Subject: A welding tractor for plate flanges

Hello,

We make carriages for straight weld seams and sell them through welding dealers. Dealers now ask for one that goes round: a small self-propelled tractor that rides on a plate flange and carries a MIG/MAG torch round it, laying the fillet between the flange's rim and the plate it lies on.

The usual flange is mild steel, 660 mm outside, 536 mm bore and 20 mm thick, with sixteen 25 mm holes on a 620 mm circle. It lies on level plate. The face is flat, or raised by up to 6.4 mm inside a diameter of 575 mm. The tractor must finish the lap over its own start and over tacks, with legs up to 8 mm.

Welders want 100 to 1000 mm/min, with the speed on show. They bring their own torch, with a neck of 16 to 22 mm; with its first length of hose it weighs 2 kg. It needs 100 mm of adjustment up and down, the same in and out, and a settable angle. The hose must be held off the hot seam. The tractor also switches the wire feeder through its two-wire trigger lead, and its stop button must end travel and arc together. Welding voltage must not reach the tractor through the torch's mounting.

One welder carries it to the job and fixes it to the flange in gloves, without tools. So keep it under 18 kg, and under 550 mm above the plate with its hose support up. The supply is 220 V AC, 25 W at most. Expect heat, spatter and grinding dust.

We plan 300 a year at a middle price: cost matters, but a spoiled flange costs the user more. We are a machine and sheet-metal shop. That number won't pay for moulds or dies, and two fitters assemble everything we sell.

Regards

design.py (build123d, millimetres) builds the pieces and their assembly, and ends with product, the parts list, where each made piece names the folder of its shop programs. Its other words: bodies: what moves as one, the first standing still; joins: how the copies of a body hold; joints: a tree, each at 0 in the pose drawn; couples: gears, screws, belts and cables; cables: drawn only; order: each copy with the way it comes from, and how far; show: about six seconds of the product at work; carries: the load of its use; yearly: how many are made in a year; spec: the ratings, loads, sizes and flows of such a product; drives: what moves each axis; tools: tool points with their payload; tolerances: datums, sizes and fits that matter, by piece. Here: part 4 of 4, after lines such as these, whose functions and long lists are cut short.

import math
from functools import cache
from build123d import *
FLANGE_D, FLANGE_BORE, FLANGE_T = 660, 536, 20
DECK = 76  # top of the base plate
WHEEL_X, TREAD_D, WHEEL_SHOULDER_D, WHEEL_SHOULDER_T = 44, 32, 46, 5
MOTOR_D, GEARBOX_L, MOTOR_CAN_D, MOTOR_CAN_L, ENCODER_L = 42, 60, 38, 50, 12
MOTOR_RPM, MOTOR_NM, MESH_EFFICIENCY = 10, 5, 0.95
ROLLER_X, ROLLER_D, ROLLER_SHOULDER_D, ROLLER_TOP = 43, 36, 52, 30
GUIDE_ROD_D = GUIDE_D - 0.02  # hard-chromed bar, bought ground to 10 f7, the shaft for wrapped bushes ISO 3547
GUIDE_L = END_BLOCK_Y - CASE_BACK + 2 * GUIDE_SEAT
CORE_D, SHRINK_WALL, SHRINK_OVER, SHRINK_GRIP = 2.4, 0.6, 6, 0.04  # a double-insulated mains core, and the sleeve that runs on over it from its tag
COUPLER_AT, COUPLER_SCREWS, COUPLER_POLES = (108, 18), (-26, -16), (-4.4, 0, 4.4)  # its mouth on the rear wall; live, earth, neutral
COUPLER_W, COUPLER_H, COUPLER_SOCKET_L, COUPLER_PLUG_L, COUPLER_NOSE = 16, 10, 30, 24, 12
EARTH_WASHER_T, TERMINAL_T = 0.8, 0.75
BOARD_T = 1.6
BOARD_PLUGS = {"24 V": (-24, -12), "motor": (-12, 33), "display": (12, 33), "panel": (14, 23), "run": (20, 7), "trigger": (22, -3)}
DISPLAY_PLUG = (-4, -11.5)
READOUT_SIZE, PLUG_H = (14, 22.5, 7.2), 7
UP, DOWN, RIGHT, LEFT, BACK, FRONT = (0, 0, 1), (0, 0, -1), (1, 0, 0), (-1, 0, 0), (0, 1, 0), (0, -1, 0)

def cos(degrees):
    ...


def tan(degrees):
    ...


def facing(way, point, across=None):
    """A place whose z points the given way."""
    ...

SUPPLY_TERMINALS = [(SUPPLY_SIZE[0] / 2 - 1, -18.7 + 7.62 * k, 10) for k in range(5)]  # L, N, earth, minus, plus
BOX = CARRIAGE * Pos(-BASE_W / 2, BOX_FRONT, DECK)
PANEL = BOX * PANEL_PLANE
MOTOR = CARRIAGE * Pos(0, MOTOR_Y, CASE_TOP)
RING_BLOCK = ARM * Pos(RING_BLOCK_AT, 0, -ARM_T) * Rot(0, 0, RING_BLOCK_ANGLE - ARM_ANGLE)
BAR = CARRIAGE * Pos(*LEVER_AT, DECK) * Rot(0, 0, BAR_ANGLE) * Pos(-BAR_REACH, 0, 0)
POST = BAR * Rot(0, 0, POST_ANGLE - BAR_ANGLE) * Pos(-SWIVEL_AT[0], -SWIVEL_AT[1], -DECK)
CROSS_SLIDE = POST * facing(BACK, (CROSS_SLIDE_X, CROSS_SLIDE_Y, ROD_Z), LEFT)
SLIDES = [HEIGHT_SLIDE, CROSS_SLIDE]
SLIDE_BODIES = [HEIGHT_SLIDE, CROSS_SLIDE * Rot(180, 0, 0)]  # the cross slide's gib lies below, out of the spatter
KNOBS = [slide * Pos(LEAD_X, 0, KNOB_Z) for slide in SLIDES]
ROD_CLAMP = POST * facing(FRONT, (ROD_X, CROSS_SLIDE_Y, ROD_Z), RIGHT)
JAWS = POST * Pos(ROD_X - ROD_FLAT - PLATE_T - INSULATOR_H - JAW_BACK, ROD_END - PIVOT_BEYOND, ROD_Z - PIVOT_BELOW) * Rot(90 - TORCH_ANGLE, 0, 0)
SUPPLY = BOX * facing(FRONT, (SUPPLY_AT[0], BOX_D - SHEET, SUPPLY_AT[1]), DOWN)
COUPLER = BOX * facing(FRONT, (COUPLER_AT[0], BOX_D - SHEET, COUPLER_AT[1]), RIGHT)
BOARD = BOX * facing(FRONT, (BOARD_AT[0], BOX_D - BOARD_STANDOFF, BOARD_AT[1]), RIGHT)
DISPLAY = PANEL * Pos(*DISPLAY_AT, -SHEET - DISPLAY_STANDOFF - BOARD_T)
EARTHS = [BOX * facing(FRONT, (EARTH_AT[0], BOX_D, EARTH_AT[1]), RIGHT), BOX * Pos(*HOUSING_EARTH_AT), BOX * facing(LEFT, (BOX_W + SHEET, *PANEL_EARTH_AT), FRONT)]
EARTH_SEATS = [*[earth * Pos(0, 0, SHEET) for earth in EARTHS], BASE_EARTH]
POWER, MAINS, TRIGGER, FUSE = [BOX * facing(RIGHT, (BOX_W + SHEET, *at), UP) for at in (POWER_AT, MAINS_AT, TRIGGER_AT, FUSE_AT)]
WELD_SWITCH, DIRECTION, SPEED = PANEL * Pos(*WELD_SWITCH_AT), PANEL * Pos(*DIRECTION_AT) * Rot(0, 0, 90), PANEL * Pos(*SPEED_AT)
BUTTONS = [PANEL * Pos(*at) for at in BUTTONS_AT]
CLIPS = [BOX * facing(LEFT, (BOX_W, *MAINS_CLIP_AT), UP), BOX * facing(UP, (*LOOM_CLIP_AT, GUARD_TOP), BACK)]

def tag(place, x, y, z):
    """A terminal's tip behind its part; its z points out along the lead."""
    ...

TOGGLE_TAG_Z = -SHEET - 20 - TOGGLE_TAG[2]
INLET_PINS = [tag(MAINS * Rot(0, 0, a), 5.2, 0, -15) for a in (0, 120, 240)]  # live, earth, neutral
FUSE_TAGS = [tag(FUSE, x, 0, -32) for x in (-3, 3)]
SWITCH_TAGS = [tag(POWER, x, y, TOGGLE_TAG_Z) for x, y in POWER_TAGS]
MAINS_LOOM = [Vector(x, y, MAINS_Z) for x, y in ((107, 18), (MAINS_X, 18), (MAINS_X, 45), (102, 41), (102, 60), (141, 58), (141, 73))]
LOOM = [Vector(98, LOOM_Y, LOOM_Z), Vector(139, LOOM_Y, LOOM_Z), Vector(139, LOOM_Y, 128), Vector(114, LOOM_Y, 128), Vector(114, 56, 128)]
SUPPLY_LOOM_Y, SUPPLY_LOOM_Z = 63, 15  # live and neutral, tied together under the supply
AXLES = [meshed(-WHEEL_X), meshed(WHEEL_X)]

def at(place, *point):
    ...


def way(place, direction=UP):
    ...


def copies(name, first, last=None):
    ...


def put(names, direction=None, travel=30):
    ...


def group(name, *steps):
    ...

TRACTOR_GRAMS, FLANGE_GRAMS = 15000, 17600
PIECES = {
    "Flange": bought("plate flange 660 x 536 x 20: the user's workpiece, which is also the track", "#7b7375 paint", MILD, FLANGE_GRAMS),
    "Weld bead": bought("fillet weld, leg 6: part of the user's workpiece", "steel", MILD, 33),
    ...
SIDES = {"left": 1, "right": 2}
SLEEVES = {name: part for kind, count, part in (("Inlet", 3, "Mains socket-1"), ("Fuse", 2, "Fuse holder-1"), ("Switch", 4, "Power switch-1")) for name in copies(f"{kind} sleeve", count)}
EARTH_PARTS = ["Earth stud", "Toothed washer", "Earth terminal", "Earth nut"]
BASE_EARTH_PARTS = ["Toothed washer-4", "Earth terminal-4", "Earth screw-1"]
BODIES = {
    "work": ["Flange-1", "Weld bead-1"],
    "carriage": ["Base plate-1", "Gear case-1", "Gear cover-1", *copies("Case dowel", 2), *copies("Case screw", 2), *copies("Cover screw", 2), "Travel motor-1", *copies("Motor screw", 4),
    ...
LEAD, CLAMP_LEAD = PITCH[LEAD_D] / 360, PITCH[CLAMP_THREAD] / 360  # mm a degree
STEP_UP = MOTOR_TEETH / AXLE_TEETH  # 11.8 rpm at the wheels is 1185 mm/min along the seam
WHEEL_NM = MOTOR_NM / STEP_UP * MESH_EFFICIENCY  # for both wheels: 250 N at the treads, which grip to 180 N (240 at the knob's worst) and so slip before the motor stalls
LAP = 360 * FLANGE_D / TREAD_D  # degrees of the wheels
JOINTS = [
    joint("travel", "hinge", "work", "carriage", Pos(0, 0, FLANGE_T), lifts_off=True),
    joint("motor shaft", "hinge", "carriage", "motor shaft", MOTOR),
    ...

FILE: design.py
COUPLES = [
    {"follows": "motor shaft", "drive": "left wheel", "ratio": -1 / STEP_UP, "between": ["Motor gear-1", "Axle gear-1"]},
    {"follows": "right wheel", "drive": "motor shaft", "ratio": -STEP_UP, "between": ["Axle gear-2", "Motor gear-1"]},
    {"follows": "travel", "drive": "left wheel", "ratio": TREAD_D / FLANGE_D, "friction": True, "planet": True, "between": ["Flange-1", "Drive wheel-1"]},
    *[{"follows": f"{side} roller", "drive": "left wheel", "ratio": -FLANGE_BORE / ROLLER_D * TREAD_D / FLANGE_D, "friction": True, "planet": True, "between": [f"Guide roller-{k}", "Flange-1"]} for side, k in SIDES.items()],
    {"follows": "clamp", "drive": "clamp knob.turn", "ratio": CLAMP_LEAD, "left": True, "between": ["Roller carrier-1", "Clamp screw-1"]},
    {"follows": "height", "drive": "height knob", "ratio": -LEAD, "between": ["Saddle-1", "Lead screw-1"]},
    {"follows": "cross", "drive": "cross knob", "ratio": LEAD, "between": ["Saddle-2", "Lead screw-2"]},
]

JOINS = [
    ["Weld bead-1", "Flange-1", "weld"],
    *[[f"Axle bearing outer-{k}", "Gear case-1", "press"] for k in (1, 3)],
    *[[name, "Gear cover-1", "magnet"] for name in copies("Magnet", 2)],
    *[[f"Roller bearing outer-{k}", f"Guide roller-{(k + 1) // 2}", "press"] for k in (1, 2, 3, 4)],
    *[[name, "Gear case-1", "press"] for name in copies("Case dowel", 2)],
    *[[name, "Roller carrier-1", "press"] for name in copies("Guide bush", 4)],
    ["Spring pin-1", "Clamp screw-1", "press"], ["Spring pin-2", "Lead screw-1", "press"], ["Spring pin-3", "Lead screw-2", "press"],
    *[[f"Clinch nut-{k}", "Rear wall-1" if k in (3, 4, 7, 8) else "Housing-1", "press"] for k in range(1, 11)],
    *[[f"Foot nut-{k}", "Housing-1" if k < 3 else "Rear wall-1", "press"] for k in (1, 2, 3, 4)],
    *[[name, "Rear wall-1", "press"] for name in copies("Board standoff", 4)],
    *[[stud, sheet, "press"] for stud, sheet in zip(copies("Earth stud", 3), ["Rear wall-1", "Housing-1", "Panel-1"])],
    *[[name, "Panel-1", "weld"] for name in (*copies("Display standoff", 2), "Mains guard-1")],
    ["Clip stud-1", "Panel-1", "press"], ["Clip stud-2", "Mains guard-1", "press"],
    *[[sleeve, part, "press"] for sleeve, part in SLEEVES.items()],  # shrunk on
    ["Window-1", "Panel-1", "glue"], ["Readout-1", "Display board-1", "solder"], ["Speed knob-1", "Potentiometer shaft-1", "press"], ["Mains coupler plug-1", "Mains coupler socket-1", "snap"],
    ["Cable ring-1", "Ring block-1", "weld"], ["Hinge pin-1", "Moving jaw-1", "press"], ["Bolt pin-1", "Fixed jaw-1", "press"],
]


def axle_bearing(k):
    return [f"Axle bearing {ring}-{k}" for ring in ("inner", "outer")]


def axle_steps(k):
    """The upper bearing is pressed home by its outer ring; axle, gear and lower bearing then slide in."""
    return [put(axle_bearing(2 * k - 1), DOWN, 25), put(f"Axle-{k}", UP, 60), put(f"Key-{2 * k}", way(AXLES[k - 1], RIGHT), 8), put(f"Axle gear-{k}", DOWN, 50), put(axle_bearing(2 * k), DOWN, 35)]


def roller_steps(side, k):
    bearings = [put([f"Roller bearing {ring}-{n}" for ring in ("inner", "outer")], UP, 25) for n in (2 * k - 1, 2 * k)]
    return group(f"{side} roller", put(f"Guide roller-{k}"), *bearings, put(f"Bore circlip-{k}", UP, 10), put(f"Roller pin-{k}", UP), put(f"Shaft circlip-{k}", DOWN, 8), put(f"Roller lock nut-{k}", UP, 20))


def slide_steps(k, end_plate):
    """The body goes over its saddle, then the screw is turned in and the ends are shut."""
    out, back, side = way(SLIDES[k - 1]), way(SLIDES[k - 1], DOWN), way(SLIDE_BODIES[k - 1], BACK)
    return [put(f"Gib-{k}", out, 120), put(copies("Gib screw with thread lock", 3 * k - 2, 3 * k), side, 12), put(f"Lead screw-{k}", out, 125), put(f"Knob plate-{k}", out),
            put(copies("End screw", 8 * k - 7, 8 * k - 4), out, 15), put(f"Slide knob-{k}", out, 20), put(f"Spring pin-{k + 1}", way(KNOBS[k - 1], RIGHT), 30),
            put(end_plate, back, 15), put(copies("End screw", 8 * k - 3, 8 * k), back, 25)]


def earth_steps(k):
    return [put(f"Earth stud-{k}", way(EARTHS[k - 1], DOWN), 15), *[put(f"{name}-{k}", way(EARTHS[k - 1]), 20) for name in EARTH_PARTS[1:]]]


PANEL_OUT, PANEL_IN = way(PANEL), way(PANEL, DOWN)
JAW_OUT, LINK_OUT = way(JAWS, LEFT), way(JAWS, RIGHT)
ORDER = [
    group("motor", put(["Travel motor-1", "Motor shaft-1"]), put("Key-1", RIGHT, 8)),
    group("shoe", put("Magnet shoe-1"), put(copies("Magnet", 2), UP, 12)),
    group("drive", put("Gear case-1"), put("@motor", UP), put(copies("Motor screw", 4), DOWN, 40), put("Motor gear-1", DOWN, 20), put("Gear washer-1", DOWN, 5), put("Gear screw with thread lock-1", DOWN, 15),
          *axle_steps(1), *axle_steps(2), put(copies("Case dowel", 2), DOWN, 12), put("Gear cover-1", DOWN, 40), put(copies("Cover screw", 2), DOWN, 25),
          put("@shoe", DOWN, 20), put(copies("Shoe screw with thread lock", 2), DOWN, 15),
          *[put(f"Key-{2 * k + 1}", way(AXLES[k - 1], RIGHT), 3) for k in (1, 2)], put(copies("Drive wheel", 2), DOWN), put(copies("Washer M8", 2), DOWN, 10), put(copies("Wheel nut with thread lock", 2), DOWN, 10)),
    *[roller_steps(side, k) for side, k in SIDES.items()],
    group("carrier", put("Roller carrier-1"), put(copies("Guide bush", 2), FRONT, 20), put(copies("Guide bush", 3, 4), BACK, 20), put("@left roller", DOWN, 20), put("@right roller", DOWN, 20),
          put("Clamp screw-1", BACK, 70), put("Washer M10-1", BACK, 90), put("Clamp spring-1", BACK, 90), put(["Thrust bearing turning race-1", "Thrust bearing fixed race-1"], BACK, 50)),
    group("rear wall", put("Rear wall-1"), put(copies("Clinch nut", 3, 4), PANEL_IN, 4), put(copies("Clinch nut", 7, 8), LEFT, 4), put(copies("Foot nut", 3, 4), UP, 4),
          put(copies("Board standoff", 4), BACK, 15), *earth_steps(1), put("Power supply-1", FRONT),
          put(copies("Washer M3", 2), BACK, 5), put(copies("Supply screw", 2), BACK, 8), put("Control board-1", FRONT), put(copies("Board screw", 4), FRONT, 15),
          put("Mains coupler socket-1", FRONT), put(copies("Coupler screw", 2), BACK, 10), {"put": ["Mains tie-3"], "in_place": "tied"}),
    group("housing", put("Housing-1"), {"put": copies("Clinch nut", 2), "path": [way(PANEL, (0, 0, -4)), [10, 25, 0], [0, 0, 30]]}, put(copies("Clinch nut", 5, 6), LEFT, 4), put(copies("Clinch nut", 9, 10), FRONT, 4), {"put": copies("Foot nut", 2), "path": [[0, 0, 4], [30, 0, 0], [0, 0, -10]]}, *earth_steps(2)),
    group("display", put("Display board-1"), put("Readout-1", PANEL_OUT, 10)),
    group("guard", put("Mains guard-1"), put("Clip stud-2", DOWN, 15)),
    group("panel", put("Panel-1"), put("Clip stud-1", RIGHT, 15), *earth_steps(3), put("@guard", LEFT, 20), put(copies("Display standoff", 2), PANEL_IN, 15), put("Window-1", PANEL_IN, 10), put("@display", PANEL_IN, 20), put(copies("Board screw", 5, 6), PANEL_IN, 10),
          put(["Weld switch-1", "Direction switch-1"], PANEL_IN), put(["Speed potentiometer-1", "Potentiometer shaft-1"], PANEL_IN, 20), put(["Start button-1", "Stop button-1"], PANEL_OUT), put(copies("Panel nut", 2), PANEL_IN, 25),
          put(["Switch boot-1", "Direction switch boot-1", "Potentiometer nut-1"], PANEL_OUT), put(["Speed knob-1", "Speed knob cap-1"], PANEL_OUT, 20),
          put(["Power switch-1", "Mains socket-1", "Trigger socket-1"], LEFT), put(["Switch boot-2", "Mains socket nut-1", "Trigger socket nut-1", "Fuse holder-1"], RIGHT, 40), put("Panel nut-3", LEFT, 35),
          put(list(SLEEVES), LEFT, 12), *[put(name, way(CLIPS[k - 1]), 15) for k, clip in ((1, "Mains"), (2, "Loom")) for name in (f"{clip} clip-1", f"Washer M4-{k}", f"Clip nut with thread lock-{k}")],
          {"put": [*copies("Mains tie", 2), *copies("Loom tie", 2)], "in_place": "tied"}),
    group("grip", put("Grip stud-1"), put("Grip-1", FRONT, 100)),
    group("ring", put("Ring block-1"), put("Cable ring-1", way(RING_BLOCK, RIGHT), 10)),
    group("handle", put("Handle-1"), put("@grip", BACK), put("Dome nut-1", FRONT, 15), put("Cable arm-1", BACK, 10), put("Washer M8-3", BACK, 10), put("Arm screw-1", BACK, 20),
          put("@ring", BACK, 10), put("Ring knob-1", FRONT, 20)),
    group("jaw bolt", put("Jaw bolt-1"), put("Jaw nut-1", LINK_OUT, 60)),
    group("cross body", put("Slide body-2"), put("Rod clamp-1", way(POST, LEFT), 10), put(copies("Rod clamp screw with thread lock", 2), way(POST, RIGHT), 35), put("Rod lever-1", way(POST, LEFT))),
    group("slides", put("Cross plate-1"), put("Saddle-1", way(POST, RIGHT), 10), put(copies("Saddle screw", 2), way(POST, RIGHT)), put("Saddle-2", way(POST, LEFT), 10),
          put(copies("Saddle screw", 3, 4), way(POST, LEFT)), put("@cross body", way(CROSS_SLIDE, DOWN), 120), *slide_steps(2, "End plate-1"),
          put("Slide body-1", UP, 120), *slide_steps(1, "Post foot-1"), put("Swing bar-1", DOWN, 10), put("Swivel sleeve-1", DOWN, 15),
          put("Swivel screw with thread lock-1", DOWN, 25), put("Swivel lock screw-1", way(BAR, FRONT), 35)),
    group("torch clamp", put("Fixed jaw-1"), put("Moving jaw-1", JAW_OUT, 20), put("Hinge pin-1", way(JAWS), 35), put("@jaw bolt", way(JAWS, FRONT)), put("Bolt pin-1", way(JAWS), 35),
          put("Insulator-1", LINK_OUT, 10), put("Pivot washer-1", LINK_OUT, 20), put("Pivot disc spring-1", LINK_OUT, 20), put("Pivot screw-1", LINK_OUT)),
    group("rod", put("Link-1"), put("@torch clamp", JAW_OUT, 10), put(copies("Washer M5", 3, 4), LINK_OUT, 10), put(copies("Link screw", 3, 4), LINK_OUT, 20),
          put("Torch rod-1", LINK_OUT, 10), put(copies("Washer M5", 2), JAW_OUT, 10), put(copies("Link screw", 2), JAW_OUT, 20)),
    group("carriage", put("Base plate-1"), put("@housing", UP), put(copies("Foot screw", 2), DOWN, 20),
          put("@drive", DOWN, 135), put(copies("Case screw", 2), DOWN, 55), put(copies("Guide rod", 2), BACK, 15), put("@carrier", BACK, 150), put("End block-1", BACK, 45),
          put(copies("End block screw", 2), DOWN, 35), put(["Clamp knob hub-1", "Clamp knob-1"], BACK, 25), put("Spring pin-1", RIGHT, 25),
          {"put": ["@rear wall"], "path": [[0, 2, 0], [0, 0, 170]]}, put(copies("Foot screw", 3, 4), DOWN, 20), put(copies("Box screw", 9, 10), BACK, 10),
          *[put(name, UP, 170) for name in BASE_EARTH_PARTS], {"put": ["Mains coupler plug-1"], "path": [[COUPLER_NOSE + 1, 0, 0], [0, -25, 0], [40, 0, 0]]},
          put("@panel", RIGHT, 170), put(copies("Box screw", 4), PANEL_OUT, 10), put(copies("Box screw", 5, 8), RIGHT, 10),
          put("Weight bracket-1", RIGHT, 10), put(copies("Bracket screw", 2), RIGHT, 20), put("Counterweight-1", RIGHT, 80), put("Weight screw with thread lock-1", DOWN, 25),
          put("@slides", UP), put("Washer M10-2", UP, 10), put("Bar lever-1", UP), {"put": ["@handle"], "path": [[0, 2, 0], [0, 0, 60]]}, put(copies("Handle screw", 2), UP, 25),
          put("@rod", way(ROD_CLAMP), 170), put("Mains plug-1", RIGHT, 15), put(["Torch neck-1", "Torch handle-1"], way(JAWS), 70), put("Torch nozzle-1", way(JAWS, DOWN), 20)),
    # In use the carriage is set on the flange with its clamp open and then clamped, the torch is laid whole into the open jaws, and the bead is laid last
    put("Flange-1"), put("Weld bead-1", UP, 25), put("@carriage", UP, 60),
]


def cable(d, colour, *corners):
    """Runs straight between its corners, which are in the box, and round each on a radius of three diameters."""
    corners, r = [(BOX * Pos(*corner)).position for corner in corners], 3 * d
    ways = [(b - a).normalized() for a, b in zip(corners, corners[1:])]
    through = [(corners[0], ways[0])]
    for corner, into, out in zip(corners[1:], ways, ways[1:]):
        half = into.get_angle(out) / 2
        middle = [(corner + (out - into).normalized() * r * (1 / cos(half) - 1), (into + out).normalized())] if half > 20 else []
        through += [(corner - into * r * tan(half), into), *middle, (corner + out * r * tan(half), out)]
    through.append((corners[-1], ways[-1]))
    return {"d": d, "finish": colour + " rubber", "through": [["carriage", [round(v, 2) for v in p], [round(v, 3) for v in w]] for p, w in through]}


def leaves(terminal, length):
    """A terminal, and the first corner straight out of it."""
    return [(BOX.inverse() * terminal * Pos(0, 0, z)).position for z in (0, length)]


def enters(terminal, length):
    return leaves(terminal, length)[::-1]


def loomed(loom, x, side, up):
    """The corners of a lead that joins a loom's first leg at x, and keeps its place in it round every bend."""
    offset = Vector(0, side, up)
    corners = [Vector(x, loom[0].Y, loom[0].Z) + offset]
    for a, b, c in zip(loom, loom[1:], loom[2:]):
        into, out = (b - a).normalized(), (c - b).normalized()
        mitre = offset - into * offset.dot(into + out) / into.dot(into + out)
        corners.append(b + mitre)
        offset = mitre - out * mitre.dot(out)
    return corners


def plug(name, x=0):
    return BOARD * Pos(BOARD_PLUGS[name][0] + x, BOARD_PLUGS[name][1], BOARD_T + PLUG_H)


def earth(k, side=0, up=0):
    """A place in the barrel of an earth terminal."""
    return EARTH_SEATS[k] * facing(RIGHT, (17, side, EARTH_WASHER_T + 2.15 + up))


def supply(k, side=0):
    return SUPPLY * Pos(0, side, 0) * facing(RIGHT, SUPPLY_TERMINALS[k])


REAR, HOUSING, SIDE, FLOOR = range(4)
LIVE, NEUTRAL, GROUND, MINUS, PLUS = range(5)
SOCKET_LIVE, SOCKET_EARTH, SOCKET_NEUTRAL = [COUPLER * facing(LEFT, (-COUPLER_SOCKET_L, y, COUPLER_H / 2)) for y in COUPLER_POLES]
PLUG_LIVE, PLUG_EARTH, PLUG_NEUTRAL = [COUPLER * facing(RIGHT, (COUPLER_PLUG_L, y, COUPLER_H / 2)) for y in COUPLER_POLES]

# Mains: 220 V AC, 0.3 A, by the 3-pin socket; live by the T 1 A fuse, live and neutral by the power switch and the coupler to the supply.
# Its cores are double-insulated (UL 1617, 0.5 mm2) and sleeved on every tag; they keep under the guard and to the floor, through a clip of their own.
# Earth: from the socket to the panel's stud, by the coupler to the rear wall's stud, and from there to the supply, its minus, the deck and the housing's stud.
# 24 V: the supply, 1.1 A, to the control board's J1. The travel motor takes 0.6 A; its DRV8871 bridge limits it to that, which keeps the mains draw under 25 W. Each relay's coil takes 9 mA.
# 5 V: the converter on the control board, 0.5 A, for the controller, the motor's encoder, the display and the panel's controls.
# Motor and encoder: six cores from J2. Display: four cores from J3. Direction, weld and speed: cores from J4. Start and stop: two cores each from J6.
# Start pulls in the relay K2, which holds itself through the stop button and feeds the bridge and the trigger relay.
# Stop, pressed or cut, drops both relays in 10 ms whatever the controller does: it ends travel and arc, and only Start resumes.
# Wire feeder's trigger: the open contact of K1, by J5 and the 2-pin socket.
# Panel and rear wall are each wired and tied on the bench. The panel's low-voltage leads are one loom, clipped on top of the guard; every lead from the panel has a plug.
# The controller's program is not given here; the readout's three digits show the speed in cm/min.
CABLES = [
    cable(7, "grey", *leaves(MAINS * Pos(0, 0, 44.5), 23), (213, -10, 25), (217, -45, -5), (226, -80, -40), (254, -128, 3.6 - DECK), (280, -230, 3.6 - DECK)),
    cable(CORE_D, "brown", *leaves(INLET_PINS[0], 31.5), *enters(FUSE_TAGS[0], 14.5)),
    cable(CORE_D, "brown", *leaves(FUSE_TAGS[1], 19), *enters(SWITCH_TAGS[0], 22.5)),
    cable(CORE_D, "blue", *leaves(INLET_PINS[2], 27.5), *enters(SWITCH_TAGS[1], 14)),
    cable(CORE_D, "brown", *leaves(SWITCH_TAGS[2], 14), *loomed(MAINS_LOOM, 107, -0.7, -1.3), *enters(PLUG_LIVE, 9.5)),
    cable(CORE_D, "blue", *leaves(SWITCH_TAGS[3], 14), *loomed(MAINS_LOOM, 107, -0.7, 1.3), *enters(PLUG_NEUTRAL, 9.5)),
    cable(2, "green", *leaves(INLET_PINS[1], 14), (120.5, 34, 33), *enters(earth(SIDE, 1), 8)),
    cable(2, "green", *leaves(earth(SIDE, -1), 8), (113, 31, 27), *loomed(MAINS_LOOM, 113, 1.5, 0), *enters(PLUG_EARTH, 7.5)),
    *[cable(CORE_D, colour, *leaves(pole, 6), (60, SUPPLY_LOOM_Y, SUPPLY_LOOM_Z + up), (x, SUPPLY_LOOM_Y, SUPPLY_LOOM_Z + up), *enters(supply(k), 6))
      for colour, pole, k, x, up in (("brown", SOCKET_LIVE, LIVE, 28, -1.25), ("blue", SOCKET_NEUTRAL, NEUTRAL, 34, 1.25))],
    cable(2, "green", *leaves(SOCKET_EARTH, 10), *enters(earth(REAR, 0, -1), 16)),
    cable(2, "green", *leaves(earth(REAR, 1.2), 9), *enters(supply(GROUND), 6)),
    cable(1.6, "green", *leaves(earth(REAR, 0, 1), 13), *enters(supply(MINUS, -0.9), 12)),
    cable(2, "green", *leaves(earth(REAR, -1.2), 8), (47, 62, 5), *enters(earth(FLOOR, -1), 12)),
    cable(2, "green", *leaves(earth(HOUSING), 6.2), *enters(earth(FLOOR, 1), 3)),
    cable(1.6, "black", *leaves(supply(MINUS, 0.9), 8), (53, 55, 32), (86, 55, 37), *enters(plug("24 V", 1.25), 8)),
    cable(1.6, "red", *leaves(supply(PLUS), 7), (60, 55, 34.5), (83.5, 55, 39), *enters(plug("24 V", -1.25), 8)),
    cable(3.5, "grey", *leaves(MOTOR * facing(BACK, (0, 10.5, GEARBOX_L + MOTOR_CAN_L + ENCODER_L + 2.2)), 11), *enters(plug("motor"), 12)),
    cable(3.5, "grey", *leaves(tag(DISPLAY, *DISPLAY_PLUG, -PLUG_H), 13), (52, 21, 122), (86, 18.6, 122), *loomed(LOOM, 103, -1.4, 1.7), (112.6, 39, 126.3), *enters(plug("display"), 9)),
    cable(2, "grey", *leaves(tag(WELD_SWITCH, -4.75, 0, TOGGLE_TAG_Z), 10), (50, 17, 118), (86, 17.2, 118), *loomed(LOOM, 102, -2.8, -0.9), (111.2, 43, 128.9), (104, 55, 126), (115, 56, 110), *enters(plug("panel", -7.5), 7)),
    cable(2, "grey", *leaves(tag(BUTTONS[0], 0, 0, -22), 16), (86, 19, 115), *loomed(LOOM, 100, -1.6, -2.5), (112.4, 48, 130.5), (107, 60, 130), (107, 55, 77), (123, 55, 77), *enters(plug("run", 1.25), 8)),
    cable(2, "grey", *leaves(tag(BUTTONS[1], 0, 0, -22), 13), (86, 22, 118), *loomed(LOOM, 102, -0.4, -0.9), (113.6, 50, 128.9), (111, 60, 127), (110, 57, 82), *enters(plug("run", -1.25), 6.5)),
    cable(2.5, "grey", *leaves(tag(DIRECTION, 0, 0, TOGGLE_TAG_Z), 5), (97, 33, 104), *loomed(LOOM, 100, 2.4, -0.2), (116.4, 44, 128.2), (129, 55.5, 126), *enters(plug("panel", 6), 8)),
    cable(2.5, "grey", *leaves(tag(SPEED, -14, 0, -5.6), 10), (94, 27, 118), *loomed(LOOM, 96, 1.2, -2.45), (115.2, 47, 130.4), (125, 57, 129), *enters(plug("panel", 2), 8)),
    *[cable(1.6, "white", *leaves(tag(TRIGGER, s * 4.2, 0, -14), 8), (x, 43, 107 + s), *loomed(LOOM, x, side, up), (114 + side, 40, 128 - up), (135 - s, 56, 119 + s), (135 - s, 56, 78 + s),
            *enters(plug("trigger", -s * 1.25), 6)) for s, x, side, up in ((-1, 104, 2.5, 1.9), (1, 102, 1.1, 2.8))],
]

product = {
    "name": "Flange welding tractor",
    "yearly": 300,
    "pieces": PIECES,
    "bodies": BODIES,
    "joins": JOINS,
    "joints": JOINTS,
    "couples": COUPLES,
    "drives": [{"joint": "left wheel", "by": ["Travel motor-1", "Motor shaft-1"], "rated": round(WHEEL_NM, 1), "peak": round(WHEEL_NM, 1), "speed": round(6 * MOTOR_RPM * STEP_UP), "brake": False}],
    "tools": [{"on": "Fixed jaw-1", "at": at(JAWS, 0, 0, 0), "payload_kg": 2}],
    "carries": [{"on": ["Fixed jaw-1"], "newtons": 20}, {"on": ["Cable ring-1"], "newtons": 20}],  # the torch, and its hose
    "cables": CABLES,
    "order": ORDER,
    "tolerances": {"Guide rod": {"features": [{"at": [GUIDE_ROD_D / 2, 0, GUIDE_L / 2], "size": [-0.008, 0.007]}]}},  # the limits of 10 f7
    "show": [{"move": {"height knob": -40 / LEAD}, "seconds": 0.8}, {"move": {"cross knob": 30 / LEAD, "work angle": 15}, "seconds": 0.8},
             {"move": {"cross knob": 0, "work angle": 0}, "seconds": 0.8}, {"move": {"height knob": 0}, "seconds": 0.8},
             {"move": {"left wheel": LAP}, "seconds": 5, "steady": True}],
    "spec": {"grams": TRACTOR_GRAMS + FLANGE_GRAMS, "volts": 220, "watts": 25},
}
